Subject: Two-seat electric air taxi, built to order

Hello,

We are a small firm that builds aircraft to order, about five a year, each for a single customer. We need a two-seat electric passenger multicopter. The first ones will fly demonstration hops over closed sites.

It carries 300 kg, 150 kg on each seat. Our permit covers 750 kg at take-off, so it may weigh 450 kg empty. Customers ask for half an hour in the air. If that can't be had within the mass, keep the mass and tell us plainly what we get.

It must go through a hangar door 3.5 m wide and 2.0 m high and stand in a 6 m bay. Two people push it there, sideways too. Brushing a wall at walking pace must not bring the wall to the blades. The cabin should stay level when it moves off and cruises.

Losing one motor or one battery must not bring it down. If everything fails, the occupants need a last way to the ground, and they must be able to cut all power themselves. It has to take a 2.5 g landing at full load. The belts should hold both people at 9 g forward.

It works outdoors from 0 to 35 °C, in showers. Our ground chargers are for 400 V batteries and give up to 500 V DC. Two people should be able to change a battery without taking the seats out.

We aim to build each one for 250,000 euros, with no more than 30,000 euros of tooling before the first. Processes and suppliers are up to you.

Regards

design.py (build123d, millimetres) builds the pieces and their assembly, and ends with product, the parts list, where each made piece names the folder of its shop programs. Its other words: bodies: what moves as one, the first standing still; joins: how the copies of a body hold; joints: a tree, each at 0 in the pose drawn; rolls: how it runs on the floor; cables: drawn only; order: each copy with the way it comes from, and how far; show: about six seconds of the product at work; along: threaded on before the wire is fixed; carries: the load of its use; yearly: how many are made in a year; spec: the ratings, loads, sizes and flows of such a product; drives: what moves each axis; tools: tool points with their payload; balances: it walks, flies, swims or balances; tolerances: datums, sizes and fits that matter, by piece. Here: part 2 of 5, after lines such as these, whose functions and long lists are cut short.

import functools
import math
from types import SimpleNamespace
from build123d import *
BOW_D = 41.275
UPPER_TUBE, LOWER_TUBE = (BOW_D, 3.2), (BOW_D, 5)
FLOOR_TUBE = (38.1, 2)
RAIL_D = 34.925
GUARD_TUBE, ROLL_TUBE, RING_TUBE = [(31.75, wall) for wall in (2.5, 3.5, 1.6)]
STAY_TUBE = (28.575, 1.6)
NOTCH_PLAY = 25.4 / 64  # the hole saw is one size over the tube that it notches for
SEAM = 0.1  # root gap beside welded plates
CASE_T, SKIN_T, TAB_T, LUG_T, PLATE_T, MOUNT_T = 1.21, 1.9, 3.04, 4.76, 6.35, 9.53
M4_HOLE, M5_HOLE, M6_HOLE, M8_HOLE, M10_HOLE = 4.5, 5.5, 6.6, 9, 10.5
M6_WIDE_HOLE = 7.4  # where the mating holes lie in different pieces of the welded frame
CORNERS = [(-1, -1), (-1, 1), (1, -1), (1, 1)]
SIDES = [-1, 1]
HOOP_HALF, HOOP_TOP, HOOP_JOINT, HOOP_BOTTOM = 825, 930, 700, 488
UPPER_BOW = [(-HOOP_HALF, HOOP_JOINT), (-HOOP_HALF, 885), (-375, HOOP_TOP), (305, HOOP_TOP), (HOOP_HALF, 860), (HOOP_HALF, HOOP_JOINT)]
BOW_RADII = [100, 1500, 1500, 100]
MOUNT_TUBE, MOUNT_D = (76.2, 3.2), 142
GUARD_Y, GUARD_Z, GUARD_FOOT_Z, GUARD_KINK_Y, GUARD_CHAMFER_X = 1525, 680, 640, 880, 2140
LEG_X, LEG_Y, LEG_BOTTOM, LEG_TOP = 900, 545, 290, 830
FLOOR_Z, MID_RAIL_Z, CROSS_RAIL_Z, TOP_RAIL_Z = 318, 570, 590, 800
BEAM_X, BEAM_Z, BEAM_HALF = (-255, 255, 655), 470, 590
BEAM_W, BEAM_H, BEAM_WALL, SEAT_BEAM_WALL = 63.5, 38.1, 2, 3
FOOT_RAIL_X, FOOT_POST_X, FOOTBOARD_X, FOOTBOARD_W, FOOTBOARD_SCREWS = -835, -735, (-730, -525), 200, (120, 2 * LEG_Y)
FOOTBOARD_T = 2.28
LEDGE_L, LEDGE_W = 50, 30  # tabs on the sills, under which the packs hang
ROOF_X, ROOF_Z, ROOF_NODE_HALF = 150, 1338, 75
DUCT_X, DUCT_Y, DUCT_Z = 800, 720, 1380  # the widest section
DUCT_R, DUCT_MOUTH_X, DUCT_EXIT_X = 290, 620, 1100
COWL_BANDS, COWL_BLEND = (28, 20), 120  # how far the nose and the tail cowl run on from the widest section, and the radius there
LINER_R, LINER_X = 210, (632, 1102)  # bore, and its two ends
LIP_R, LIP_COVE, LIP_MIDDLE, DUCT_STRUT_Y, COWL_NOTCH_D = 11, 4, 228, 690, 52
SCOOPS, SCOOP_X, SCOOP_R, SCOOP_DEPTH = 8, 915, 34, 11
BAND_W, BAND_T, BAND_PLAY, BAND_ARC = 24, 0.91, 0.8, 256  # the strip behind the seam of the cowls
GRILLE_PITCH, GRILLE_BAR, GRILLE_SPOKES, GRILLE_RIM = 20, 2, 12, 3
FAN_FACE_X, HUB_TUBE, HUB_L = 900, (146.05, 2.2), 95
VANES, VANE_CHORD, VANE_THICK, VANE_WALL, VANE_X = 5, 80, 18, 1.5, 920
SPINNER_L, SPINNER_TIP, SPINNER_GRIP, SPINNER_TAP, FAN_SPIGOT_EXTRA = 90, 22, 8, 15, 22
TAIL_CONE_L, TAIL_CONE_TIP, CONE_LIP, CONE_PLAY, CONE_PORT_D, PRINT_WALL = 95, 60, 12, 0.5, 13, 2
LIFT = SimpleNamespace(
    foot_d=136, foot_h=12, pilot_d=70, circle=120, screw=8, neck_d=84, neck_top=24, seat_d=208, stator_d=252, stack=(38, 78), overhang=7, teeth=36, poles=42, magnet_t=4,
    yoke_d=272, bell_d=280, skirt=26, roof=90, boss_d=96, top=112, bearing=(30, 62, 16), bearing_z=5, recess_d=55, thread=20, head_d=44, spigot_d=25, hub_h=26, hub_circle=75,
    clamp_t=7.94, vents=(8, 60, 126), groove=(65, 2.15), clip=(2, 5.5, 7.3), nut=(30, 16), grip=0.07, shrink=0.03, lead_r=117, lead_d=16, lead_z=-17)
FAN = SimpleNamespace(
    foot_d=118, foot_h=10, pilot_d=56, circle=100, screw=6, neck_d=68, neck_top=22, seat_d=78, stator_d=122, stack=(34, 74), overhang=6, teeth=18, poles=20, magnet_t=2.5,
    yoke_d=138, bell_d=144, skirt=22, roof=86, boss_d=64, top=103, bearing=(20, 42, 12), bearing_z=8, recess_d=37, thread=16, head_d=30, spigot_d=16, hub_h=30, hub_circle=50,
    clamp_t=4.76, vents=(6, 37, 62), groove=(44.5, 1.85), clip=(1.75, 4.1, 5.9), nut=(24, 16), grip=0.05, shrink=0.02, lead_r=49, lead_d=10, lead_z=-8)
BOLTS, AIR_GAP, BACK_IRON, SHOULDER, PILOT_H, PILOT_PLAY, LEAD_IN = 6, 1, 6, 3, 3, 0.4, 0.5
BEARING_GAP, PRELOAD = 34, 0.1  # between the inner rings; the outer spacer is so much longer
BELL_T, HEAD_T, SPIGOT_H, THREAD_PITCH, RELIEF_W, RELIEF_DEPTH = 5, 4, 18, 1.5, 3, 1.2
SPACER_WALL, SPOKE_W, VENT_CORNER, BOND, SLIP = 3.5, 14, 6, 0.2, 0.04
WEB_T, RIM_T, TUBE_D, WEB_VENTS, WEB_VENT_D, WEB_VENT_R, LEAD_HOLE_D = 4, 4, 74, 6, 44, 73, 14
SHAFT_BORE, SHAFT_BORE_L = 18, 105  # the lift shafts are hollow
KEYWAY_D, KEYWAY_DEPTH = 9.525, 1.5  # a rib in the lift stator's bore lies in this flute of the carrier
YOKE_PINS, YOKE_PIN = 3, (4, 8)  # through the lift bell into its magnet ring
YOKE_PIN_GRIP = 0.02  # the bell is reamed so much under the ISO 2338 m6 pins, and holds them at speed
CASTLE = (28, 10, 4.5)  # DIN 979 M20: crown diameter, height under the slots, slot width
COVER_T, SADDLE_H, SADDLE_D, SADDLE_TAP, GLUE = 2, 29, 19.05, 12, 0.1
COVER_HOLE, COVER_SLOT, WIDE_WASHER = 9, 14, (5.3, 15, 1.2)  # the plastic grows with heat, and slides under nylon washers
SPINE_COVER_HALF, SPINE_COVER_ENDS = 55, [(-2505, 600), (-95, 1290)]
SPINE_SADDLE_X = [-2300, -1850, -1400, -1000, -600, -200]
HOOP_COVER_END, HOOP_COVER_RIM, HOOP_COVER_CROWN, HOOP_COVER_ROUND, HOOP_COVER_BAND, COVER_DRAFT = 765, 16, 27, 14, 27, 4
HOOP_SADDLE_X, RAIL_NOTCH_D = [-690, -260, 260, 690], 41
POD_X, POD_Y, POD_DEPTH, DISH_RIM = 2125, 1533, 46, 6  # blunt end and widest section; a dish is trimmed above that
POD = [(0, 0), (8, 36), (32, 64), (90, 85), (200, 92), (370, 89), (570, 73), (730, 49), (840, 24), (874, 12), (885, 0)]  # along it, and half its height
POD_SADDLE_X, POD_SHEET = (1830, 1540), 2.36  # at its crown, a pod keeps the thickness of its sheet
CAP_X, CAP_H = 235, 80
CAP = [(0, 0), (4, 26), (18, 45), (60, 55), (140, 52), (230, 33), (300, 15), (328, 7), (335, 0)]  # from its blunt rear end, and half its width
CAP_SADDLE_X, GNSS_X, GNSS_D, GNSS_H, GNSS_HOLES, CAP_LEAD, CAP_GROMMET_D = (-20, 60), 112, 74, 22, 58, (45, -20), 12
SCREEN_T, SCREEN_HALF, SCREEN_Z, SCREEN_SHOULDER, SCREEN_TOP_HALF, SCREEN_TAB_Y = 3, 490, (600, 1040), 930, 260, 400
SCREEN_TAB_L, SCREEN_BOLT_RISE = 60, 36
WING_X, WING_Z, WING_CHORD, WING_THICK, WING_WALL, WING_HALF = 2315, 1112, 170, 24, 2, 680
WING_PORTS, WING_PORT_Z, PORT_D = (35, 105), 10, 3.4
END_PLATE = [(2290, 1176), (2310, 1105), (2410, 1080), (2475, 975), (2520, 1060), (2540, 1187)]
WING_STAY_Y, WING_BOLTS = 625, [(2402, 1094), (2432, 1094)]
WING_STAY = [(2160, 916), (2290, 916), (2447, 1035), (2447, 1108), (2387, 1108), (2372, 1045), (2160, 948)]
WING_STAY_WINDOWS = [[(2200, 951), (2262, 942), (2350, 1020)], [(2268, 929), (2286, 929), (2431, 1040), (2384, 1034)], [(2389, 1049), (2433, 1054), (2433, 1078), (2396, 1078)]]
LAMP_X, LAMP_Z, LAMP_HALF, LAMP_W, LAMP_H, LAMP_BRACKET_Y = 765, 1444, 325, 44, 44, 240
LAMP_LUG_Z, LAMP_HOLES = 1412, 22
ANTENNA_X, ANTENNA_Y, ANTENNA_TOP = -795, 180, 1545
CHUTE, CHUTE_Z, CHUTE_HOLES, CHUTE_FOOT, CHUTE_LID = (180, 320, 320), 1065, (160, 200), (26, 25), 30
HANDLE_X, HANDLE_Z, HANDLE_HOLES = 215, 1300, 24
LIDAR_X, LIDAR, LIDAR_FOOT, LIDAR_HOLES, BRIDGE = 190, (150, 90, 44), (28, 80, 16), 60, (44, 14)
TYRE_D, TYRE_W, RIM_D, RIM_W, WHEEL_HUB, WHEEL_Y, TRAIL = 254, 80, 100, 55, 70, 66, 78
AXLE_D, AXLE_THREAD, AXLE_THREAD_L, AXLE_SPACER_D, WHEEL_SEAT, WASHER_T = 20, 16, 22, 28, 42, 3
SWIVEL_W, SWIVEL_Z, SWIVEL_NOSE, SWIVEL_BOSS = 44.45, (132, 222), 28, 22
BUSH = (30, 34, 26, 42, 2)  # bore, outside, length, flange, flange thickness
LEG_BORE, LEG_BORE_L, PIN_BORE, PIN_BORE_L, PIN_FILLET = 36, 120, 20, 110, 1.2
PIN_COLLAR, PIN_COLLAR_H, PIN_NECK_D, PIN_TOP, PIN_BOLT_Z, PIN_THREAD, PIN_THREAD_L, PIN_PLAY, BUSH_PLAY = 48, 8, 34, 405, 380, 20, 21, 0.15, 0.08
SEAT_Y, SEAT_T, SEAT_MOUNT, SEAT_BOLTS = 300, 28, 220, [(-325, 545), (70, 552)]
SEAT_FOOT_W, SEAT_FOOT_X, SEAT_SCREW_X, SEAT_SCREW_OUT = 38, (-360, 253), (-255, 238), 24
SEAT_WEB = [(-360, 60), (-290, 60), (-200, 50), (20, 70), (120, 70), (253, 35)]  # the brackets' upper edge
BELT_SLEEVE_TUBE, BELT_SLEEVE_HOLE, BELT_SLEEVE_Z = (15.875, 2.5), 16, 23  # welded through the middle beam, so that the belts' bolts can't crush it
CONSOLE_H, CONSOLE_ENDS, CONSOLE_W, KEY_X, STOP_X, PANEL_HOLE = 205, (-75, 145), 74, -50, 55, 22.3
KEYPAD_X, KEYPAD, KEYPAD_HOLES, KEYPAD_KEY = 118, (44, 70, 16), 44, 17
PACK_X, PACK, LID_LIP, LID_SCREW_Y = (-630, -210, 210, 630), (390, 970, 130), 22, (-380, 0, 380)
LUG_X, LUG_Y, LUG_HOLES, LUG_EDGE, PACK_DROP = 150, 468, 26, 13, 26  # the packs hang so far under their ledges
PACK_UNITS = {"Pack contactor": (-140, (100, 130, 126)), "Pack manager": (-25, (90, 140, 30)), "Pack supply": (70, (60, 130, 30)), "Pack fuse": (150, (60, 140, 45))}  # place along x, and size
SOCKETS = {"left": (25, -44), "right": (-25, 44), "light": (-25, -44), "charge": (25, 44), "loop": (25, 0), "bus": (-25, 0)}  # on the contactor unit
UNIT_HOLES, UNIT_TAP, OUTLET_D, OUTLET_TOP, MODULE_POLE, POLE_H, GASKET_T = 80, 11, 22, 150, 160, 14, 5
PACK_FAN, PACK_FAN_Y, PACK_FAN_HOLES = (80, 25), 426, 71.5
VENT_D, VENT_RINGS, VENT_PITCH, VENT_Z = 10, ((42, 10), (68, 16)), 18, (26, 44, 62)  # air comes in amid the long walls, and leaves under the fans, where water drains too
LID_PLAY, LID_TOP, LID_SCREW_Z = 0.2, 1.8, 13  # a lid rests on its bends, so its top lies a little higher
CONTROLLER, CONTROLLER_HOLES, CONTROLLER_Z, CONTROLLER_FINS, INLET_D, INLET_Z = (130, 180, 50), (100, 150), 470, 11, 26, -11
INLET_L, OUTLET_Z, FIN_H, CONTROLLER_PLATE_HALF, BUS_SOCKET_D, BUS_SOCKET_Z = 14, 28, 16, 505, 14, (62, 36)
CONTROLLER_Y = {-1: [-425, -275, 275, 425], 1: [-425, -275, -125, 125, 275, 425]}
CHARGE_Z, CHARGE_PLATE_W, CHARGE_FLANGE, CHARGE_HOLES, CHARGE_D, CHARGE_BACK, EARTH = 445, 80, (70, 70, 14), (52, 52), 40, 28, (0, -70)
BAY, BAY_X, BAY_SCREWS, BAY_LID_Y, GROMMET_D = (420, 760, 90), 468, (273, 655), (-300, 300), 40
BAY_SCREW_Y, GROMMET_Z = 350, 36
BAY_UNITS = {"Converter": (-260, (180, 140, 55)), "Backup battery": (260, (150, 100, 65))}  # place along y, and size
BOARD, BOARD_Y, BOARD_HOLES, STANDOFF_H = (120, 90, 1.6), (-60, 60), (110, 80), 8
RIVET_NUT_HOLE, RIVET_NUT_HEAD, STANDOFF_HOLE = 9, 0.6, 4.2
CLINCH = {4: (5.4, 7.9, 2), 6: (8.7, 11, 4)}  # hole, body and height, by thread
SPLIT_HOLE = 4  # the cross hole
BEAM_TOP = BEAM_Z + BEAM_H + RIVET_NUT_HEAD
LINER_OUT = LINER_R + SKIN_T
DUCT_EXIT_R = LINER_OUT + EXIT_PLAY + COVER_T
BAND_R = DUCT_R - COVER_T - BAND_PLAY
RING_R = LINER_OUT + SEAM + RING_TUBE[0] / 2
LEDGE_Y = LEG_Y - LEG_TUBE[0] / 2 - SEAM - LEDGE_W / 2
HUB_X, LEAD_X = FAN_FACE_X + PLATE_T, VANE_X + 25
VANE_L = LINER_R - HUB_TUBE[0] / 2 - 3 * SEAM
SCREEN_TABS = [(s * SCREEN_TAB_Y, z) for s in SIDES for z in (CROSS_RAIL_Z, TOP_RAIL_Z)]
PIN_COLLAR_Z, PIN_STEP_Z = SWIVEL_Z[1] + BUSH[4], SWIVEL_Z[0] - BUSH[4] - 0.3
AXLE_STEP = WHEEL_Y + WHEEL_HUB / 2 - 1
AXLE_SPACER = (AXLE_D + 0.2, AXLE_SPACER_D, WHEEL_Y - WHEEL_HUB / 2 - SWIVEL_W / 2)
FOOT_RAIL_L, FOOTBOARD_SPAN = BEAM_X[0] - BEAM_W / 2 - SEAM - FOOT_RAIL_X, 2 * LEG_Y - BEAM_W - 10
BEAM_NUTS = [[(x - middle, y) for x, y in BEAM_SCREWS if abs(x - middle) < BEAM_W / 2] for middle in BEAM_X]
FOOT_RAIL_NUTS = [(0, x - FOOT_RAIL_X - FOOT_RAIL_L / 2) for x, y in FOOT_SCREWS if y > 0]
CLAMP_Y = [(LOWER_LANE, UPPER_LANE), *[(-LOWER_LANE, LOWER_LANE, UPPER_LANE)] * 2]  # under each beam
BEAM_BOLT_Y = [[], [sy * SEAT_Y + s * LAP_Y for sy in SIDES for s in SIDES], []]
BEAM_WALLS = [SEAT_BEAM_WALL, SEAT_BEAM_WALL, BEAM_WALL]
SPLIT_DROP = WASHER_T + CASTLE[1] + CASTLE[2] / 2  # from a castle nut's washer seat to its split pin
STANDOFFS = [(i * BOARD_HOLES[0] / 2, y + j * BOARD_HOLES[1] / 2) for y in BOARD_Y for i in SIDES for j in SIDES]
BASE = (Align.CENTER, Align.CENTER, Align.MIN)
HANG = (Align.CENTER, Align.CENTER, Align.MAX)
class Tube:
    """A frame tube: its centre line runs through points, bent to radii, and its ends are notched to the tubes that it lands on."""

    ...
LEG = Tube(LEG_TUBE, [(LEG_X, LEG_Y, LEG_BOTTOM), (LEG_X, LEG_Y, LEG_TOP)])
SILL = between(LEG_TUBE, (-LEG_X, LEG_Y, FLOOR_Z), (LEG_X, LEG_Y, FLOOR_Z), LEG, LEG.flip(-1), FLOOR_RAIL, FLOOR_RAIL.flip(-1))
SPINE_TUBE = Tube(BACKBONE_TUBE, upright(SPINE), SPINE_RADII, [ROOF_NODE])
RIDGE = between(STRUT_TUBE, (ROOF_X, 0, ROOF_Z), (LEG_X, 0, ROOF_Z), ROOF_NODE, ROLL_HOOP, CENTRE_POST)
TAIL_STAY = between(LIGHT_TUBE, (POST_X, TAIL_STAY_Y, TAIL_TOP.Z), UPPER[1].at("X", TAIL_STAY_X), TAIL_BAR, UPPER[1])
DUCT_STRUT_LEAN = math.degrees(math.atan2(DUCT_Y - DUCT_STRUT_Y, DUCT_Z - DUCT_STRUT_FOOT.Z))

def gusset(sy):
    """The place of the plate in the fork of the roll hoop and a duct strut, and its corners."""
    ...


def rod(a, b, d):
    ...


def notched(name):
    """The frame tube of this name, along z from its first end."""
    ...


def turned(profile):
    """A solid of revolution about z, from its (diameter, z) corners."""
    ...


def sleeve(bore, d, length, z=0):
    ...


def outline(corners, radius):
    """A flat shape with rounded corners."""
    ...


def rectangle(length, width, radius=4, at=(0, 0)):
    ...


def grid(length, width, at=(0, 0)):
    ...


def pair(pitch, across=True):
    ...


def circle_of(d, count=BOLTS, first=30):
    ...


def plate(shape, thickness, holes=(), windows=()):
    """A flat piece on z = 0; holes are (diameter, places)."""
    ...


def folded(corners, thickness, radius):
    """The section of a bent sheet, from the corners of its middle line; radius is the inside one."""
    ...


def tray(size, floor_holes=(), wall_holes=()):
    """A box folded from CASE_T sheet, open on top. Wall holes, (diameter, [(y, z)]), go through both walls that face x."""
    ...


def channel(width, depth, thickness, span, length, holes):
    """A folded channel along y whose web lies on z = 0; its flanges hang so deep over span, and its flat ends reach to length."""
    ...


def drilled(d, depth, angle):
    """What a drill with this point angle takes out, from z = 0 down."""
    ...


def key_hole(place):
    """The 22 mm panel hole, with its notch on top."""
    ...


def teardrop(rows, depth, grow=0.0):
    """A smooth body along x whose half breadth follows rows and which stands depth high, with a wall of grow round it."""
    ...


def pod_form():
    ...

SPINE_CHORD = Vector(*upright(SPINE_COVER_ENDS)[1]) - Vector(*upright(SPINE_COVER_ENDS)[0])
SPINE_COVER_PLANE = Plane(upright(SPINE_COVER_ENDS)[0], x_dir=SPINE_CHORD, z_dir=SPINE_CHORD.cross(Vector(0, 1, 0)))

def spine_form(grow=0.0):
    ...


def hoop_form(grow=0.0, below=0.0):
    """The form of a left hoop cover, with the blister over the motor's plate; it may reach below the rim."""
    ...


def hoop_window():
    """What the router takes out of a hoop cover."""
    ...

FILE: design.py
def rail_notches(sx, sy):
    """The hole saw's two ways through a hoop cover, which open a slot for the top rail."""
    x = sx * sy * HOOP_HALF
    return [((x * 1.08, TOP_RAIL_Z, z), (x * 0.96, TOP_RAIL_Z, z), RAIL_NOTCH_D) for z in (HOOP_COVER_RIM, 2)]


def hoop_cover_holes(sy):
    """The drill's ways for the screws in a hoop cover."""
    bow, wall = Tube(UPPER_TUBE, UPPER_BOW, BOW_RADII), Vector(0, 0, HOOP_COVER_RIM + SADDLE_H)
    seats = [bow.at("X", x) + wall for x in HOOP_SADDLE_X]
    return [((-sy * p.X, p.Y, p.Z + 2 * COVER_T), (-sy * p.X, p.Y, p.Z - 3 * COVER_T), COVER_HOLE) for p in seats]


def spine_cover_holes():
    """The drill's ways for the screws in the spine cover."""
    seats = [Plane(on_tube(SPINE_TUBE, x)) for x in SPINE_SADDLE_X]
    return [(*[SPINE_COVER_PLANE.to_local_coords(seat.origin + seat.z_dir * (SADDLE_H + k * COVER_T)) for k in (2, -3)], COVER_HOLE) for seat in seats]


def hoop_cover(sx, sy):
    with BuildPart() as cover:
        add(hoop_form(COVER_T, 2))
        add(hoop_form(0, 4), mode=Mode.SUBTRACT)
        extrude(hoop_window(), amount=200, both=True, mode=Mode.SUBTRACT)
        split(bisect_by=Plane.XY)
        split(bisect_by=Plane((0, HOOP_COVER_END, 0), z_dir=(0, 1, 0)))
        if sy > 0:
            mirror(about=Plane.YZ, mode=Mode.REPLACE)
        for notch in rail_notches(sx, sy) + hoop_cover_holes(sy):
            add(rod(*notch), mode=Mode.SUBTRACT)
    return cover.part


def saddle_notch(tube_d, slope=0):
    middle, way = Vector(0, 0, SEAM - NOTCH_PLAY / 2), Vector(1, 0, 0).rotate(Axis.Y, slope)
    return middle - way * SADDLE_D * 0.7, middle + way * SADDLE_D * 0.7, tube_d + NOTCH_PLAY


def saddle(tube_d, height, slope=0):
    """A boss that is welded on a tube, which lies along x, and carries a cover at that height on an M5 screw."""
    with BuildPart() as boss:
        add(sleeve(4.2, SADDLE_D, height - tube_d / 3, tube_d / 3))
        add(rod(*saddle_notch(tube_d, slope)), mode=Mode.SUBTRACT)
        with Locations((0, 0, height)):
            Hole(5 / 2, SADDLE_TAP)
    return boss.part


@functools.cache
def pod_seat(x):
    """The saddle at x stands square to the pod's skin: its plane in the pod, its slope, and the heights of the skin's inside and outside."""
    def reach(form, plane, spot):
        return max(plane.to_local_coords(point).Z for point, _ in form.find_intersection_points(Axis(plane.from_local_coords(spot), plane.z_dir)))

    inside, level = pod_form(), Plane((POD_X - x, 0, GUARD_Y - POD_Y))
    near, far = (reach(inside, level, spot) for spot in pair(SADDLE_D, False))
    slope = round(math.degrees(math.atan2(far - near, SADDLE_D)), 1) + 0
    plane = level.rotated((0, -slope, 0))
    return SimpleNamespace(plane=plane, slope=slope, height=round(min(reach(inside, plane, spot) for spot in pair(SADDLE_D)), 2), skin=reach(inside, plane, (0, 0)) + POD_SHEET)


def pod_holes():
    """The drill's ways for the screws in a pod."""
    return [(*[seat.plane.from_local_coords((0, 0, seat.skin + k * COVER_T)) for k in (1, -4)], COVER_HOLE) for seat in map(pod_seat, POD_SADDLE_X)]


# ---- Duct cowls: z runs from the widest section to the mouth, or to the exit
COWL_NOTCH_ANGLE = (90 - DUCT_STRUT_LEAN) / 2


def cowl_flank(band, top, grow, below):
    """A cowl's flank, from below its rim, round the blend, to a point at its top; all are given for the outside and set in by the wall."""
    lean = math.radians(COVER_DRAFT - 1)
    knee = Vector(DUCT_R - band * math.tan(lean), band)
    first, second = Vector(-math.sin(lean), math.cos(lean)), (top - knee).normalized()
    outs = [way.cross(Vector(0, 0, 1)) for way in (first, second)]
    inset = grow - COVER_T
    knee += (outs[0] + outs[1]) * (inset / (1 + outs[0].dot(outs[1])))
    with BuildLine() as flank:
        FilletPolyline(knee - first * ((knee.Y + below) / first.Y), knee, top + outs[1] * inset, radius=COWL_BLEND + inset)
    return flank.wire()


def nose_cowl_form(grow=0.0, below=0.0):
    """A cone with a rounded rim and a shallow dish."""
    lip = Vector(LIP_MIDDLE, DUCT_X - DUCT_MOUTH_X - LIP_R)
    knee = Vector(DUCT_R - COWL_BANDS[0] * math.tan(math.radians(COVER_DRAFT - 1)), COWL_BANDS[0]) - lip
    out = math.atan2(knee.Y, knee.X) + math.acos(LIP_R / knee.length)
    radius, cove = LIP_R - COVER_T + grow, LIP_COVE - grow
    turn = math.pi - math.asin((DUCT_X - LINER_X[0] + LIP_COVE - lip.Y) / (radius + cove))
    on = lambda angle, r=radius: lip + Vector(math.cos(angle), math.sin(angle)) * r
    floor = on(turn, radius + cove) - Vector(0, cove)
    flank = cowl_flank(COWL_BANDS[0], on(out, LIP_R), grow, below)
    with BuildPart() as form:
        with BuildSketch(Plane.XZ):
            with BuildLine():
                add(flank)
                ThreePointArc(on(out), on(math.pi / 2), on(turn))
                RadiusArc(on(turn), floor, cove)
                Polyline(floor, (0, floor.Y), (0, -below), flank @ 0)
            make_face()
        revolve(axis=Axis.Z)
    return form.part


def tail_cowl_form(grow=0.0, below=0.0):
    """A cone, with a scoop over each of its eighths."""
    length, z = DUCT_EXIT_X - DUCT_X, SCOOP_X - DUCT_X
    slope = (DUCT_R - DUCT_EXIT_R) / (length - COWL_BANDS[1])
    flank = cowl_flank(COWL_BANDS[1], Vector(DUCT_EXIT_R - 25 * slope, length + 25), grow, below)
    with BuildPart() as form:
        with BuildSketch(Plane.XZ):
            with BuildLine():
                add(flank)
                Polyline(flank @ 1, (0, (flank @ 1).Y), (0, -below), flank @ 0)
            make_face()
        revolve(axis=Axis.Z)
        fillet(form.edges().group_by(Axis.Z)[-1], 12)
        with PolarLocations(DUCT_EXIT_R + (length - z) * slope + SCOOP_R - SCOOP_DEPTH, SCOOPS, 180 / SCOOPS):
            with Locations(Location((0, 0, z), (0, -3, 0))):
                add(scoop(SCOOP_R + COVER_T - grow), mode=Mode.SUBTRACT)
    return form.part


def scoop(radius):
    with BuildPart() as cutter:
        with BuildSketch(Plane.XZ):
            with BuildLine():
                RadiusArc((0, -radius), (radius, 0), -radius)
                Polyline((radius, 0), (radius, 120), (0, 120), (0, -radius))
            make_face()
        revolve(axis=Axis.Z)
    return cutter.part


def cowl_notches():
    """The hole saw's ways for the duct bar and the duct strut."""
    ways = [Vector(math.cos(math.radians(COWL_NOTCH_ANGLE)), side * math.sin(math.radians(COWL_NOTCH_ANGLE))) for side in SIDES]
    return [(way * (DUCT_R + 5), way * (DUCT_R - 30), COWL_NOTCH_D) for way in ways]


# ================================================================ Frame tubes

def make_floor_rail():
    return notched("Floor rail")


def make_cross_rail():
    return notched("Cross rail")


def make_harness_rail():
    return notched("Harness rail")


def make_sill():
    return notched("Sill")


def make_stub():
    return notched("Stub")


def make_seat_post():
    return notched("Seat post")


def make_seat_stay():
    return notched("Seat stay")


def make_spur():
    return notched("Spur")


def make_upper_bow():
    return notched("Upper bow")


def make_lower_bow():
    return notched("Lower bow")


def make_top_rail():
    return notched("Top rail")


def make_mid_rail():
    return notched("Mid rail")


def make_side_diagonal():
    return notched("Side diagonal")


def make_side_brace_a():
    return notched("Side brace A")


def make_side_brace_b():
    return notched("Side brace B")


def make_mount_stub():
    return notched("Mount stub")


def make_guard_a():
    return notched("Guard A")


def make_guard_b():
    return notched("Guard B")


def make_nose_keel():
    return notched("Nose keel")


def make_tail_keel():
    return notched("Tail keel")


def make_v_strut_a():
    return notched("V strut A")


def make_v_strut_b():
    return notched("V strut B")


def make_keel_brace_a():
    return notched("Keel brace A")


def make_keel_brace_b():
    return notched("Keel brace B")


def make_roof_node():
    return notched("Roof node")


def make_spine():
    return notched("Spine")


def make_nose_post():
    return notched("Nose post")


def make_nose_strut():
    return notched("Nose strut")


def make_a_leg_left():
    return notched("A leg left")


def make_a_leg_right():
    return notched("A leg right")


def make_nose_stay_left():
    return notched("Nose stay left")


def make_nose_stay_right():
    return notched("Nose stay right")


def make_roof_stay_left():
    return notched("Roof stay left")


def make_roof_stay_right():
    return notched("Roof stay right")


def make_roll_hoop():
    return notched("Roll hoop")


def make_centre_post():
    return notched("Centre post")


def make_ridge():
    return notched("Ridge")


def make_roof_diagonal_left():
    return notched("Roof diagonal left")


def make_roof_diagonal_right():
    return notched("Roof diagonal right")


def make_long_stay_left():
    return notched("Long stay left")


def make_long_stay_right():
    return notched("Long stay right")


def make_tail_bar():
    return notched("Tail bar")


def make_tail_post():
    return notched("Tail post")


def make_tail_ridge_left():
    return notched("Tail ridge left")


def make_tail_ridge_right():
    return notched("Tail ridge right")


def make_tail_stay_left():
    return notched("Tail stay left")


def make_tail_stay_right():
    return notched("Tail stay right")


def make_tail_strut():
    return notched("Tail strut")


def make_drop_strut_left():
    return notched("Drop strut left")


def make_drop_strut_right():
    return notched("Drop strut right")


def make_nose_bar():
    return notched("Nose bar")


def make_stern_bar():
    return notched("Stern bar")


def make_lattice():
    return notched("Lattice")


def make_duct_bar():
    return notched("Duct bar")


def make_duct_strut_left():
    return notched("Duct strut left")


def make_duct_strut_right():
    return notched("Duct strut right")


def make_leg():
    with BuildPart() as leg:
        add(sleeve(LEG.d - 2 * LEG.wall, LEG.d, LEG_TOP - LEG_BOTTOM))
        add(drilled(LEG_BORE, LEG_BORE_L, 118), rotation=(180, 0, 0), mode=Mode.SUBTRACT)  # the king pin's seat, opened after welding
        Cone(LEG_BORE / 2 + PIN_FILLET, LEG_BORE / 2, PIN_FILLET, align=BASE, mode=Mode.SUBTRACT)
        with Locations((0, 0, PIN_BOLT_Z - LEG_BOTTOM)):
            Cylinder(M8_HOLE / 2, LEG.d, rotation=(0, 90, 0), mode=Mode.SUBTRACT)
    return leg.part


def make_duct_half_ring():
    with BuildPart() as ring:
        with BuildSketch(Plane.XZ):
            with Locations((RING_R, 0)):
                Circle(RING_TUBE[0] / 2)
                Circle(RING_TUBE[0] / 2 - RING_TUBE[1], mode=Mode.SUBTRACT)
        revolve(axis=Axis.Z, revolution_arc=180)
    return ring.part


def make_hub_tube():
    with BuildPart() as tube:
        add(sleeve(HUB_TUBE[0] - 2 * HUB_TUBE[1], HUB_TUBE[0], HUB_L))
        add(rod((HUB_TUBE[0] / 4, 0, LEAD_X - HUB_X), (HUB_TUBE[0], 0, LEAD_X - HUB_X), LEAD_HOLE_D), mode=Mode.SUBTRACT)
    return tube.part


def beam_holes(top, bottom=(), across=()):
    """The drill's ways in a beam: for rivet nuts on top, at (x, y), and underneath, at y, and for the sleeves of the lap belts' bolts."""
    return ([((x, y, BEAM_H), (x, y, BEAM_H - 8), RIVET_NUT_HOLE) for x, y in top] + [((0, y, 0), (0, y, 8), RIVET_NUT_HOLE) for y in bottom]
            + [((-BEAM_W / 2, y, BELT_SLEEVE_Z), (BEAM_W / 2 + 5, y, BELT_SLEEVE_Z), BELT_SLEEVE_HOLE) for y in across])


# Length, wall and holes of each box tube.
BOX_TUBES = {
    **{f"{name} beam": (2 * BEAM_HALF, wall, beam_holes(*holes)) for name, wall, *holes in zip(("Front", "Middle", "Rear"), BEAM_WALLS, BEAM_NUTS, CLAMP_Y, BEAM_BOLT_Y)},
    "Foot rail": (FOOT_RAIL_L, BEAM_WALL, beam_holes(FOOT_RAIL_NUTS)),
    "Console post": (CONSOLE_H, BEAM_WALL, []),
}


def beam(length, wall, holes):
    """A box tube along y."""
    with BuildPart() as part:
        with BuildSketch(Plane.XZ):
            with Locations((0, BEAM_H / 2)):
                RectangleRounded(BEAM_W, BEAM_H, 2 * wall)
                RectangleRounded(BEAM_W - 2 * wall, BEAM_H - 2 * wall, wall, mode=Mode.SUBTRACT)
        extrude(amount=length / 2, both=True)
        for hole in holes:
            add(rod(*hole), mode=Mode.SUBTRACT)
    return part.part


def make_front_beam():
    return beam(*BOX_TUBES["Front beam"])


def make_middle_beam():
    return beam(*BOX_TUBES["Middle beam"])


def make_belt_sleeve():
    d, wall = BELT_SLEEVE_TUBE
    return sleeve(d - 2 * wall, d, BEAM_W)


def make_ledge_sleeve():
    d, wall = BELT_SLEEVE_TUBE
    return sleeve(d - 2 * wall, d, PACK_DROP)


def make_rear_beam():
    return beam(*BOX_TUBES["Rear beam"])


def make_foot_rail():
    return beam(*BOX_TUBES["Foot rail"])


def make_console_post():
    return beam(*BOX_TUBES["Console post"])


def streamline(wall):
    """The corners of the vanes' streamline tube, outside or inside; its nose is at 0."""
    half, tail = VANE_THICK / 2, VANE_CHORD - 5.5 * wall
    side = [(25 - (25 - wall) * math.cos(math.radians(a)), (half - wall) * math.sin(math.radians(a))) for a in range(15, 91, 15)] + [(38, half - wall - 0.5), (52, half - wall - 2.2), (tail, 1)]
    return [(x, -y) for x, y in side] + side[::-1] + [(wall, 0)]


def wing_back(x):
    """The height of the wing's back; its belly is flat."""
    share = x / WING_CHORD
    return 2 + (WING_THICK - 2) * 2.6 * math.sqrt(share) * (1 - share)


def wing_section():
    return [(4, 0), (WING_CHORD, 0), *[(x, wing_back(x)) for x in range(WING_CHORD, 19, -10)], *[(x, wing_back(x)) for x in (14, 9, 5, 2)], (0, 4), (1, 1.2)]


def wing_cells():
    """The hollows before, between and behind the two screw ports."""
    spans = [(8, WING_PORTS[0] - 4), (WING_PORTS[0] + 4, WING_PORTS[1] - 4), (WING_PORTS[1] + 4, WING_CHORD - 16)]
    return [[(a, WING_WALL), (b, WING_WALL), *[(x := b + (a - b) * k / 6, wing_back(x) - 1.2 * WING_WALL) for k in range(7)]] for a, b in spans]


def make_vane():
    with BuildPart() as vane:
        with BuildSketch():
            Polygon(*streamline(0), align=None)
            Polygon(*streamline(VANE_WALL), align=None, mode=Mode.SUBTRACT)
        extrude(amount=VANE_L)
    return vane.part


def make_wing():
    with BuildPart() as wing:
        with BuildSketch():
            Polygon(*wing_section(), align=None)
            for cell in wing_cells():
                Polygon(*cell, align=None, mode=Mode.SUBTRACT)
            with Locations(*[(x, WING_PORT_Z) for x in WING_PORTS]):
                Circle(PORT_D / 2, mode=Mode.SUBTRACT)
        extrude(amount=WING_HALF, both=True)
    return wing.part


# ================================================================ Plates

def make_mount_plate():
    return plate(Circle(MOUNT_D / 2), MOUNT_T, [(LIFT.pilot_d + PILOT_PLAY, [(0, 0)]), (M8_HOLE, circle_of(LIFT.circle))])


def make_fan_plate():
    return plate(Circle(HUB_TUBE[0] / 2), PLATE_T, [(FAN.pilot_d + PILOT_PLAY, [(0, 0)]), (M6_HOLE, circle_of(FAN.circle)), (LEAD_HOLE_D + 1, [(-FAN.lead_r, 0)])])


def make_fan_grille():
    """Rings on spokes, which keep hands from the blades."""
    with BuildPart() as grille:
        with BuildSketch():
            Circle(LINER_R - GLUE)
            for gap in range(LINER_R - GRILLE_RIM, 2 * GRILLE_PITCH, -GRILLE_PITCH):
                Circle(gap, mode=Mode.SUBTRACT)
                Circle(gap - GRILLE_PITCH + GRILLE_BAR)
            with PolarLocations(LINER_R / 2, GRILLE_SPOKES):
                Rectangle(LINER_R - 4, GRILLE_BAR)
        extrude(amount=LUG_T)
    return grille.part


def make_ledge():
    return plate(rectangle(LEDGE_L, LEDGE_W), LUG_T, [(CLINCH[6][0], [(0, 0)])])


def make_pack_lug():
    """Its origin lies under the ledge's nut; the pack lies toward -y."""
    reach = LEDGE_Y - LUG_Y
    return plate(rectangle(LEDGE_L, reach + 2 * LUG_EDGE, 8, (0, -reach / 2)), LUG_T, [(M6_WIDE_HOLE, [(0, 0)]), (M6_HOLE, [(x, -reach) for x, _ in pair(LUG_HOLES, False)])])


def make_charge_plate():
    """y runs up from the inlet's middle."""
    low, high = FLOOR_Z + SILL.d / 2 + SEAM - CHARGE_Z, CHARGE_PLATE_W / 2
    return plate(rectangle(CHARGE_PLATE_W, high - low, 4, (0, (low + high) / 2)), LUG_T, [(CHARGE_D + 2, [(0, 0)]), (M5_HOLE, [*grid(*CHARGE_HOLES), EARTH])])


def controller_plate(sx):
    """x runs across the craft, y up from the controllers' middle."""
    low, high = FLOOR_Z + FLOOR_TUBE[0] / 2 + SEAM - CONTROLLER_Z, CROSS_RAIL_Z - RAIL_D / 2 - SEAM - CONTROLLER_Z
    holes = [(M5_HOLE, [p for y in CONTROLLER_Y[sx] for p in grid(*CONTROLLER_HOLES, (y, 0))]), (INLET_D + 2, [(y, INLET_Z) for y in CONTROLLER_Y[sx]]),
             (BUS_SOCKET_D + 2, [(y, z) for y in CONTROLLER_Y[sx] for z in BUS_SOCKET_Z])]
    windows = [] if sx > 0 else [rectangle(340, 150, 30, (0, (low + high) / 2))]
    return plate(rectangle(2 * CONTROLLER_PLATE_HALF, high - low, 8, (0, (low + high) / 2)), SKIN_T, holes, windows)


def make_front_controller_plate():
    return controller_plate(-1)


def make_rear_controller_plate():
    return controller_plate(1)


def make_screen_tab():
    return plate(rectangle(40, SCREEN_TAB_L, at=(0, SCREEN_TAB_L / 2 - 10)), LUG_T, [(M5_HOLE, [(0, SCREEN_BOLT_RISE)])])


def make_antenna_tab():
    reach = LEG_X + ANTENNA_X
    return plate(outline([(-10, -70), (25, -70), (reach + 18, -15), (reach + 18, 15), (-10, 15)], 8), LUG_T, [(M8_HOLE, [(reach, 0)])])


def make_handle_tab():
    top = ROOF_Z - RIDGE.d / 2 - SEAM - HANDLE_Z
    return plate(rectangle(70, top + 14, 2, (0, (top - 14) / 2)), PLATE_T, [(M5_HOLE, [(s * HANDLE_HOLES / 2, 0) for s in SIDES])])


def make_parachute_plate():
    return plate(rectangle(CHUTE_HOLES[0] + 30, CHUTE_HOLES[1] + 30, 12), TAB_T, [(M6_HOLE, grid(*CHUTE_HOLES))])


def make_cap_plate():
    corners = [(x, h + COVER_T + 1) for x, h in CAP[1:-1]]
    shape = outline([(-4, 0), *[(x - 3, -h) for x, h in corners[:2]], *[(x, -h) for x, h in corners[2:]], (CAP[-1][0] + 5, 0), *corners[:1:-1], *[(x - 3, h) for x, h in corners[1::-1]]], 5)
    return plate(shape, SKIN_T, [(M4_HOLE, [(CAP_X - GNSS_X, s * GNSS_HOLES / 2) for s in SIDES]), (M5_HOLE, [(CAP_X - x, 0) for x in CAP_SADDLE_X]), (CAP_GROMMET_D, [CAP_LEAD])])


def make_gusset():
    return plate(outline(gusset(1)[1], 1), SKIN_T)


def make_lamp_bracket():
    """x runs aft and y up from the duct bar."""
    roll, lamp = (LEG_X - DUCT_X, ROOF_Z - DUCT_Z), (LAMP_X - DUCT_X, LAMP_LUG_Z - DUCT_Z)
    with BuildPart() as bracket:
        with BuildSketch():
            add(outline([(-26, 0), (20, 0), (roll[0] - 26, roll[1]), (roll[0] + 26, roll[1]), (roll[0] + 20, roll[1] + 30), (10, lamp[1] + 9), (lamp[0] - 20, lamp[1] + 9), (lamp[0] - 20, lamp[1] - 10)], 3))
            Circle((STAY_TUBE[0] + NOTCH_PLAY) / 2, mode=Mode.SUBTRACT)
            with Locations(roll):
                Circle((GUARD_TUBE[0] + NOTCH_PLAY) / 2, mode=Mode.SUBTRACT)
            with Locations(*[(lamp[0] + s * LAMP_HOLES / 2, lamp[1]) for s in SIDES]):
                Circle(M5_HOLE / 2, mode=Mode.SUBTRACT)
        extrude(amount=LUG_T)
    return bracket.part


def wing_stay_blank():
    shift = lambda corners: [(x - WING_X, z - WING_Z) for x, z in corners]
    return plate(outline(shift(WING_STAY), 4), PLATE_T, [(M5_HOLE, shift(WING_BOLTS))], [outline(shift(w), 3) for w in WING_STAY_WINDOWS])


def wing_stay_plane(sy):
    return Plane((WING_X, sy * WING_STAY_Y + PLATE_T / 2, WING_Z), x_dir=(1, 0, 0), z_dir=(0, -1, 0))


def wing_stay_notch(sy):
    stay = TAIL_STAY.flip(sy=sy)
    start, end, d = stay.notch(stay.at("Y", sy * WING_STAY_Y), 40)
    return wing_stay_plane(sy).to_local_coords(start), wing_stay_plane(sy).to_local_coords(end), d


def wing_stay(sy):
    with BuildPart() as stay:
        add(wing_stay_blank())
        add(rod(*wing_stay_notch(sy)), mode=Mode.SUBTRACT)
    return stay.part


def make_wing_stay_left():
    return wing_stay(-1)


def make_wing_stay_right():
    return wing_stay(1)


def make_wing_lug():
    bolts = [(x - WING_X, z - WING_Z) for x, z in WING_BOLTS]
    return plate(rectangle(54, 30, 2, ((bolts[0][0] + bolts[1][0]) / 2, -15 - SEAM)), LUG_T, [(M5_HOLE, bolts)])


def make_end_plate():
    return plate(outline([(x - WING_X, z - WING_Z) for x, z in END_PLATE], 12), SKIN_T, [(M4_HOLE, [(x, WING_PORT_Z) for x in WING_PORTS])])


def make_foot_screen():
    half = [(SCREEN_HALF, SCREEN_Z[0]), (SCREEN_HALF, SCREEN_SHOULDER), (SCREEN_TOP_HALF, SCREEN_Z[1])]
    shape = outline([(y, z - SCREEN_Z[0]) for y, z in half + [(-y, z) for y, z in half[::-1]]], 40)
    return plate(shape, SCREEN_T, [(COVER_HOLE, [(y, z + SCREEN_BOLT_RISE - SCREEN_Z[0]) for y, z in SCREEN_TABS])])


def make_duct_liner():
    with BuildPart() as liner:
        add(sleeve(2 * LINER_R, 2 * LINER_OUT, LINER_X[1] - LINER_X[0]))
        add(rod((LINER_R - 9, 0, LEAD_X - LINER_X[0]), (LINER_R + 9, 0, LEAD_X - LINER_X[0]), LEAD_HOLE_D), mode=Mode.SUBTRACT)
    return liner.part


def make_cowl_band():
    """One end lies on -x; the duct's bar and strut pass through its gap."""
    with BuildPart() as band:
        with BuildSketch(Plane.XZ.rotated((0, 0, 180 - BAND_ARC))):
            with Locations((BAND_R - BAND_T / 2, 0)):
                Rectangle(BAND_T, BAND_W)
        revolve(axis=Axis.Z, revolution_arc=BAND_ARC)
    return band.part


def seat_bracket(hand):
    """An angle along x whose foot, on z = 0, points to hand * y."""
    with BuildPart() as bracket:
        with BuildSketch(Plane.YZ.offset(SEAT_FOOT_X[0])):
            add(folded([(hand * SEAT_FOOT_W, TAB_T / 2), (hand * TAB_T / 2, TAB_T / 2), (hand * TAB_T / 2, 200)], TAB_T, TAB_T * 1.5))
        extrude(amount=SEAT_FOOT_X[1] - SEAT_FOOT_X[0])
        with BuildSketch(Plane.XZ):
            Polygon(*SEAT_WEB, (SEAT_FOOT_X[1], -1), (SEAT_FOOT_X[0], -1), align=None)
            with Locations(*[(x, z - BEAM_TOP) for x, z in SEAT_BOLTS]):
                Circle(M8_HOLE / 2, mode=Mode.SUBTRACT)
        extrude(amount=2 * SEAT_FOOT_W, both=True, mode=Mode.INTERSECT)
        with Locations(*[(x, hand * SEAT_SCREW_OUT, TAB_T) for x in SEAT_SCREW_X]):
            Hole(M6_WIDE_HOLE / 2, TAB_T)
    return bracket.part


def make_seat_bracket_left():
    return seat_bracket(-1)


def make_seat_bracket_right():
    return seat_bracket(1)


def make_console_plate():
    shape = rectangle(CONSOLE_ENDS[1] - CONSOLE_ENDS[0], CONSOLE_W, 10, (sum(CONSOLE_ENDS) / 2, 0))
    return plate(shape, LUG_T, [(PANEL_HOLE, [(STOP_X, 0)]), (M5_HOLE, [(KEYPAD_X, y) for _, y in pair(KEYPAD_HOLES)])], [key_hole((KEY_X, 0))])


# Width, depth, thickness, span, length and holes of each channel. A footboard's flanges hang between the foot rails.
CHANNELS = {
    "Footboard": (FOOTBOARD_W, BEAM_H, FOOTBOARD_T, FOOTBOARD_SPAN, 2 * LEG_Y + BEAM_W - 10, [(M6_WIDE_HOLE, grid(*FOOTBOARD_SCREWS))]),
    "Sensor bridge": (*BRIDGE, SKIN_T, 2 * LEDGE_Y, 2 * (LEDGE_Y + LUG_EDGE), [(M6_WIDE_HOLE, pair(2 * (LEDGE_Y + SEAM))), (M5_HOLE, pair(LIDAR_HOLES))]),
}


def make_footboard():
    return channel(*CHANNELS["Footboard"])


def make_sensor_bridge():
    return channel(*CHANNELS["Sensor bridge"])

def lid_size(box):
    return box[0] + 2 * (CASE_T + LID_PLAY), box[1] + 2 * (CASE_T + LID_PLAY), LID_LIP


LUG_SCREWS = [(sx * LUG_X + x, sy * LUG_Y) for sx, sy in CORNERS for x, _ in pair(LUG_HOLES, False)]
PACK_FAN_SCREWS = [spot for middle in pair(2 * PACK_FAN_Y) for spot in grid(PACK_FAN_HOLES, PACK_FAN_HOLES, middle)]

# Size, floor holes and wall holes of each folded box; a lid is drawn upside down.
BOXES = {
    "Pack tray": (PACK, [(CLINCH[6][0], LUG_SCREWS), (M5_HOLE, [(x, s * UNIT_HOLES / 2) for x, _ in PACK_UNITS.values() for s in SIDES]), (M4_HOLE, PACK_FAN_SCREWS),
                         (VENT_D, [(x, y + s * PACK_FAN_Y) for s in SIDES for ring in VENT_RINGS for x, y in circle_of(*ring, 0)])],
                  [(CLINCH[4][0], [(y, PACK[2] + LID_TOP - LID_SCREW_Z) for y in LID_SCREW_Y]), (VENT_D, [(k * VENT_PITCH, z) for k in range(-4, 5) for z in VENT_Z])]),
    "Pack lid": (lid_size(PACK), [(OUTLET_D + 2, [(PACK_UNITS["Pack contactor"][0] + x, -y) for x, y in SOCKETS.values()])], [(M4_HOLE, [(y, LID_SCREW_Z) for y in LID_SCREW_Y])]),
    "Bay tray": (BAY, [(M6_WIDE_HOLE, [(x - BAY_X, s * BAY_SCREW_Y) for x in BAY_SCREWS for s in SIDES]), (STANDOFF_HOLE, STANDOFFS),
                       (M5_HOLE, [(s * UNIT_HOLES / 2, y) for y, _ in BAY_UNITS.values() for s in SIDES])],
                 [(CLINCH[4][0], [(y, BAY[2] + LID_TOP - LID_SCREW_Z) for y in BAY_LID_Y]), (GROMMET_D, [(0, GROMMET_Z)])]),
    "Bay lid": (lid_size(BAY), [], [(M4_HOLE, [(y, LID_SCREW_Z) for y in BAY_LID_Y])]),
}


def make_pack_tray():
    return tray(*BOXES["Pack tray"])


def make_pack_lid():
    return tray(*BOXES["Pack lid"])


def make_bay_tray():
    return tray(*BOXES["Bay tray"])


def make_bay_lid():
    return tray(*BOXES["Bay lid"])


def make_control_board():
    return plate(rectangle(*BOARD[:2], 3), BOARD[2], [(3.2, grid(*BOARD_HOLES))])


# ================================================================ Covers

def make_spine_cover():  # one width from end to end
    with BuildPart() as cover:
        add(spine_form(COVER_T))
        Box(2 * SPINE_CHORD.length, 2 * SPINE_COVER_HALF, 600, align=BASE, mode=Mode.INTERSECT)
        add(spine_form(), mode=Mode.SUBTRACT)
        for x in (SPINE_SADDLE_X[0], SPINE_SADDLE_X[-1]):  # its ends move most as it grows, and have slots
            with BuildSketch(Plane(Location(SPINE_COVER_PLANE).inverse() * on_tube(SPINE_TUBE, x)).offset(SADDLE_H)):
                SlotOverall(COVER_SLOT, COVER_HOLE)
            extrude(amount=3 * COVER_T, both=True, mode=Mode.SUBTRACT)
        for hole in spine_cover_holes()[1:-1]:
            add(rod(*hole), mode=Mode.SUBTRACT)
    return cover.part


def make_hoop_cover_front_left():
    return hoop_cover(-1, -1)


def make_hoop_cover_front_right():
    return hoop_cover(-1, 1)


def make_hoop_cover_rear_left():
    return hoop_cover(1, -1)


def make_hoop_cover_rear_right():
    return hoop_cover(1, 1)


def dish(rows, depth, holes=()):
    with BuildPart() as shell:
        add(teardrop(rows, depth - COVER_T, COVER_T))
        split(bisect_by=Plane.XY.offset(DISH_RIM))
        add(teardrop(rows, depth - COVER_T).split(Plane.XY.offset(DISH_RIM - 2)), mode=Mode.SUBTRACT)
        for hole in holes:
            add(rod(*hole), mode=Mode.SUBTRACT)
    return shell.part


def make_pod():
    return dish(POD, POD_DEPTH, pod_holes())


def make_roof_cap():
    return dish(CAP, CAP_H)


def make_nose_cowl():
    with BuildPart() as cowl:
        add(nose_cowl_form(COVER_T))
        add(nose_cowl_form(0, 2), mode=Mode.SUBTRACT)
        Cylinder(LINER_R, 2 * DUCT_R, align=BASE, mode=Mode.SUBTRACT)
        for notch in cowl_notches():
            add(rod(*notch), mode=Mode.SUBTRACT)
    return cowl.part


def make_tail_cowl():
    with BuildPart() as cowl:
        add(tail_cowl_form(COVER_T))
        add(tail_cowl_form(0, 2), mode=Mode.SUBTRACT)
        split(bisect_by=Plane.XY.offset(DUCT_EXIT_X - DUCT_X), keep=Keep.BOTTOM)
        for notch in cowl_notches():
            add(rod(*notch), mode=Mode.SUBTRACT)
    return cowl.part


def make_spine_saddle():
    return saddle(RAIL_D, SADDLE_H)


def make_hoop_saddle():
    return saddle(BOW_D, SADDLE_H)


def pod_saddle(k):
    """The tube's size, and the height and slope, of a pod's first or second saddle."""
    seat = pod_seat(POD_SADDLE_X[k])
    return GUARD_TUBE[0], seat.height, seat.slope


def make_pod_nose_saddle():
    return saddle(*pod_saddle(0))


def make_pod_tail_saddle():
    return saddle(*pod_saddle(1))


def ogive(d, length, tip):
    """The outside of a spinner or a tail cone, standing on z = 0."""
    with BuildPart() as body:
        with BuildSketch(Plane.XZ):
            with BuildLine():
                Polyline((tip / 2, length), (0, length), (0, 0), (d / 2, 0))
                TangentArc((d / 2, 0), (tip / 2, length), tangent=(0, 1))
            make_face()
        revolve(axis=Axis.Z)
    return body.part


def make_spinner():
    seat = shaft_top(FAN) - FAN.top - FAN.hub_h
    with BuildPart() as spinner:
        add(ogive(FAN.bell_d, SPINNER_L, SPINNER_TIP))
        add(ogive(FAN.bell_d - 2 * PRINT_WALL, SPINNER_L - 2 * PRINT_WALL, SPINNER_TIP), mode=Mode.SUBTRACT)
        add(sleeve(0, FAN.spigot_d + 2, SPINNER_L - PRINT_WALL - seat, seat))
        with Locations((0, 0, SPINNER_L)):
            CounterBoreHole(M6_HOLE / 2, 6, SPINNER_L - seat - SPINNER_GRIP)
    return spinner.part


def make_tail_cone():
    bore = HUB_TUBE[0] - 2 * HUB_TUBE[1] - 2 * CONE_PLAY
    with BuildPart() as cone:
        add(ogive(HUB_TUBE[0], TAIL_CONE_L, TAIL_CONE_TIP))
        add(sleeve(0, bore, CONE_LIP, -CONE_LIP))
        add(ogive(bore - 2 * PRINT_WALL, TAIL_CONE_L, TAIL_CONE_TIP - 2 * PRINT_WALL), mode=Mode.SUBTRACT)
        Cylinder(bore / 2 - PRINT_WALL, CONE_LIP, align=HANG, mode=Mode.SUBTRACT)
        with Locations(*circle_of(FAN.circle)):
            Cylinder(CONE_PORT_D / 2, TAIL_CONE_L, align=BASE, mode=Mode.SUBTRACT)  # the key reaches the motor's screws here
    return cone.part


# ================================================================ Motors

def bearings_top(m):
    """Where the second bearing's inner ring ends."""
    return m.bearing_z + 2 * m.bearing[2] + BEARING_GAP


def clip_z(m):
    return bearings_top(m) + PRELOAD + 0.05


def keyway_r(m):
    return (m.seat_d + KEYWAY_D) / 2 - KEYWAY_DEPTH


def yoke_pin_holes(m):
    """From the bell's outside into its magnet ring."""
    ways = [Vector(spot) for spot in circle_of(2, YOKE_PINS, 60)]
    return [(*[way * (m.bell_d / 2 - depth) + Vector(0, 0, sum(m.stack) / 2) for depth in (0, YOKE_PIN[1])], YOKE_PIN[0]) for way in ways if m is LIFT]


def carrier_outside(m):
    """The turned outline, from the pilot to the stator's end."""
    return [(m.pilot_d - 2 * LEAD_IN, -PILOT_H), (m.pilot_d, LEAD_IN - PILOT_H), (m.pilot_d, 0), (m.foot_d - 2 * LEAD_IN, 0), (m.foot_d, LEAD_IN), (m.foot_d, m.foot_h), (m.neck_d, m.foot_h),
            (m.neck_d, m.neck_top), (m.seat_d + 2 * SHOULDER, m.neck_top), (m.seat_d + 2 * SHOULDER, m.stack[0]), (m.seat_d - BOND, m.stack[0]),
            (m.seat_d - BOND, m.stack[1] - LEAD_IN), (m.seat_d - BOND - 2 * LEAD_IN, m.stack[1])]


def carrier_bore(m):
    """From the stator's end down to the pilot."""
    seat = m.bearing[1] - m.shrink
    return [(seat + 2 * LEAD_IN, m.stack[1]), (seat, m.stack[1] - LEAD_IN), (seat, m.bearing_z), (m.recess_d, m.bearing_z), (m.recess_d, -PILOT_H)]


def carrier(m):
    with BuildPart() as part:
        add(turned(carrier_outside(m) + carrier_bore(m)))
        add(sleeve(0, m.groove[0], m.groove[1], clip_z(m)), mode=Mode.SUBTRACT)
        with Locations(*circle_of(m.circle)):
            Cylinder(m.screw / 2, m.foot_h, align=BASE, mode=Mode.SUBTRACT)
        if m is LIFT:
            add(sleeve(TUBE_D, m.seat_d - 2 * RIM_T, m.stack[1], m.neck_top + WEB_T), mode=Mode.SUBTRACT)
            with Locations(*[(x, y, m.neck_top) for x, y in circle_of(2 * WEB_VENT_R, WEB_VENTS)]):
                Cylinder(WEB_VENT_D / 2, WEB_T, align=BASE, mode=Mode.SUBTRACT)
            with Locations((keyway_r(m), 0, m.stack[0])):
                Cylinder(KEYWAY_D / 2, m.stack[1], align=BASE, mode=Mode.SUBTRACT)
        else:
            with Locations((-m.lead_r, 0)):
                Cylinder(LEAD_HOLE_D / 2, m.foot_h, align=BASE, mode=Mode.SUBTRACT)
    return part.part


def bell_outside(m):
    """From the boss down to the skirt."""
    top = m.roof + BELL_T
    return [(m.boss_d - 2 * LEAD_IN, m.top), (m.boss_d, m.top - LEAD_IN), (m.boss_d, top), (m.bell_d - 6, top), (m.bell_d, top - 3), (m.bell_d, m.skirt + LEAD_IN), (m.bell_d - 2 * LEAD_IN, m.skirt)]


def bell_inside(m):
    """From the skirt up through the bore."""
    yoke, bore = m.yoke_d + BOND, m.bearing[0]
    return [(yoke + 2 * LEAD_IN, m.skirt), (yoke, m.skirt + LEAD_IN), (yoke, m.stack[1]), (m.yoke_d - 2 * SHOULDER, m.stack[1]), (m.yoke_d - 2 * SHOULDER, m.roof),
            (bore + 2 * LEAD_IN, m.roof), (bore, m.roof + LEAD_IN), (bore, m.top - HEAD_T - 1 - LEAD_IN), (bore + 2 * LEAD_IN, m.top - HEAD_T - 1), (m.head_d + 1, m.top - HEAD_T - 1), (m.head_d + 1, m.top)]


def bell_vent(m):
    """One window between two spokes, about the x axis."""
    count, inner, outer = m.vents
    half = math.radians(180 / count)
    across = lambda x: x * math.tan(half) - SPOKE_W / 2 / math.cos(half)
    far = outer * math.cos(half) + SPOKE_W / 2 * math.sin(half)
    return outline([(inner, -across(inner)), (far, -across(far)), (far, across(far)), (inner, across(inner))], VENT_CORNER)


def bell(m):
    with BuildPart() as part:
        add(turned(bell_outside(m) + bell_inside(m)))
        with BuildSketch(Plane.XY.offset(m.roof)):
            with PolarLocations(0, m.vents[0]):
                add(bell_vent(m))
        extrude(amount=BELL_T, mode=Mode.SUBTRACT)
        with Locations(*[(x, y, m.roof) for x, y in circle_of(m.hub_circle)]):
            Cylinder(m.screw / 2, m.top - m.roof, align=BASE, mode=Mode.SUBTRACT)
        for start, end, d in yoke_pin_holes(m):
            add(rod(start * 2 - end, end, d - YOKE_PIN_GRIP), mode=Mode.SUBTRACT)
    return part.part


def shaft_top(m):
    return m.top + SPIGOT_H + FAN_SPIGOT_EXTRA * (m is FAN)


def shaft_end(m):
    """One thread beyond the nut."""
    return m.bearing_z - WASHER_T - m.nut[1] - THREAD_PITCH


def threaded_end(size, end, step, journal):
    """The outline of a fine thread from its end to its relief, and of the step up to a journal."""
    way, root = math.copysign(1, step - end), size - 2 * RELIEF_DEPTH
    relief = step - way * RELIEF_W
    return [(root, end), (size, end + way * RELIEF_DEPTH), (size, relief), (root, relief), (root, step), (journal - 2 * LEAD_IN, step), (journal, step + way * LEAD_IN)]


def shaft_outside(m):
    """From the threaded end up to the spigot."""
    journal, head, spigot = m.bearing[0], m.top - HEAD_T - 1, m.spigot_d - SLIP
    return [*threaded_end(m.thread, shaft_end(m), m.bearing_z + 1, journal), (journal, m.roof), (journal + m.grip, m.roof + LEAD_IN), (journal + m.grip, head),
            (m.head_d, head), (m.head_d, head + HEAD_T), (spigot, head + HEAD_T), (spigot, shaft_top(m) - 1), (spigot - 2, shaft_top(m))]


def split_hole(seat):
    """The drill's way for the split pin of a castle nut whose washer lies under this height."""
    return *[(s * CASTLE[0] / 2, 0, seat - SPLIT_DROP) for s in SIDES], SPLIT_HOLE


def shaft(m):
    with BuildPart() as part:
        add(turned([(0, shaft_end(m)), *shaft_outside(m), (0, shaft_top(m))]))
        if m is FAN:
            with Locations((0, 0, shaft_top(m) - SPINNER_TAP)):  # M6 for the spinner
                add(turned([(0, SPINNER_TAP), (6, SPINNER_TAP), (6, 0), (5, 0), (5, -3), (0, -4.5)]), mode=Mode.SUBTRACT)
        else:
            with Locations((0, 0, shaft_top(m))):
                add(drilled(SHAFT_BORE, SHAFT_BORE_L, 118), mode=Mode.SUBTRACT)
            add(rod(*split_hole(m.bearing_z)), mode=Mode.SUBTRACT)
    return part.part


def inner_spacer(m):
    return m.bearing[0] + 0.2, m.bearing[0] + 2 * SPACER_WALL, BEARING_GAP


def bell_spacer(m):
    return *inner_spacer(m)[:2], m.roof - bearings_top(m)


def outer_spacer(m):
    return m.recess_d, m.bearing[1] - 0.2, BEARING_GAP + PRELOAD


def clamp_plate(m):
    return plate(Circle(m.boss_d / 2), m.clamp_t, [(m.spigot_d + 5, [(0, 0)]), ({8: M8_HOLE, 6: M6_HOLE}[m.screw], circle_of(m.hub_circle))])


def make_lift_carrier():
    return carrier(LIFT)


def make_lift_bell():
    return bell(LIFT)


def make_lift_shaft():
    return shaft(LIFT)


def make_lift_inner_spacer():
    return sleeve(*inner_spacer(LIFT))


def make_lift_bell_spacer():
    return sleeve(*bell_spacer(LIFT))


def make_lift_outer_spacer():
    return sleeve(*outer_spacer(LIFT))


def make_lift_clamp_plate():
    return clamp_plate(LIFT)


def make_fan_carrier():
    return carrier(FAN)


def make_fan_bell():
    return bell(FAN)


def make_fan_shaft():
    return shaft(FAN)


def make_fan_inner_spacer():
    return sleeve(*inner_spacer(FAN))


def make_fan_bell_spacer():
    return sleeve(*bell_spacer(FAN))


def make_fan_outer_spacer():
    return sleeve(*outer_spacer(FAN))


def make_fan_clamp_plate():
    return clamp_plate(FAN)


# ================================================================ Castors: z is the height above the floor, x runs aft of the king pin

def pin_outside():
    """From the threaded end up to the top."""
    journal, spigot, collar = BUSH[0] - BUSH_PLAY, LEG_BORE - PIN_PLAY, PIN_COLLAR_Z
    return [*threaded_end(PIN_THREAD, PIN_STEP_Z - PIN_THREAD_L, PIN_STEP_Z, journal),
            (journal, collar), (PIN_COLLAR, collar), (PIN_COLLAR, collar + PIN_COLLAR_H), (PIN_NECK_D, collar + PIN_COLLAR_H), (PIN_NECK_D, LEG_BOTTOM - PIN_COLLAR_H),
            (LEG.d, LEG_BOTTOM - PIN_COLLAR_H), (LEG.d, LEG_BOTTOM), (spigot, LEG_BOTTOM), (spigot, PIN_TOP - 1), (spigot - 2, PIN_TOP)]


def make_king_pin():
    with BuildPart() as pin:
        add(turned([(0, pin_outside()[0][1]), *pin_outside(), (0, PIN_TOP)]))
        for z in (PIN_COLLAR_Z, LEG_BOTTOM):
            fillet(pin.edges().filter_by(GeomType.CIRCLE).filter_by_position(Axis.Z, z - SEAM, z + SEAM).sort_by(SortBy.RADIUS)[0], PIN_FILLET)
        with Locations((0, 0, PIN_TOP)):
            add(drilled(PIN_BORE, PIN_BORE_L, 140), mode=Mode.SUBTRACT)
        with Locations((0, 0, PIN_BOLT_Z)):
            Cylinder(M8_HOLE / 2, LEG.d, rotation=(0, 90, 0), mode=Mode.SUBTRACT)
        add(rod(*split_hole(PIN_STEP_Z)), mode=Mode.SUBTRACT)
    return pin.part


def swivel_side():
    """The swivel block from the side: it trails from the king pin down to the axle."""
    low, high = SWIVEL_Z
    axle, tail = TYRE_D / 2, TRAIL + SWIVEL_BOSS
    return outline([(-SWIVEL_NOSE, low), (TRAIL - 35, low), (TRAIL - 15, axle - SWIVEL_BOSS), (tail, axle - SWIVEL_BOSS), (tail, axle + SWIVEL_BOSS), (SWIVEL_NOSE, high), (-SWIVEL_NOSE, high)], 9)


def make_swivel_block():
    with BuildPart() as block:
        with BuildSketch(Plane.XZ):
            add(swivel_side())
            with Locations((TRAIL, TYRE_D / 2)):
                Circle(AXLE_D / 2, mode=Mode.SUBTRACT)
        extrude(amount=SWIVEL_W / 2, both=True)
        Cylinder(BUSH[1] / 2, 2 * TYRE_D, align=BASE, mode=Mode.SUBTRACT)
    return block.part


def axle_outside():
    """From one threaded end to the middle."""
    return threaded_end(AXLE_THREAD, AXLE_STEP + AXLE_THREAD_L, AXLE_STEP, AXLE_D - SLIP)


def make_axle():
    half = [(0, axle_outside()[0][1]), *axle_outside()]
    return turned(half + [(d, -z) for d, z in half[::-1]])


def make_axle_spacer():
    return sleeve(*AXLE_SPACER)
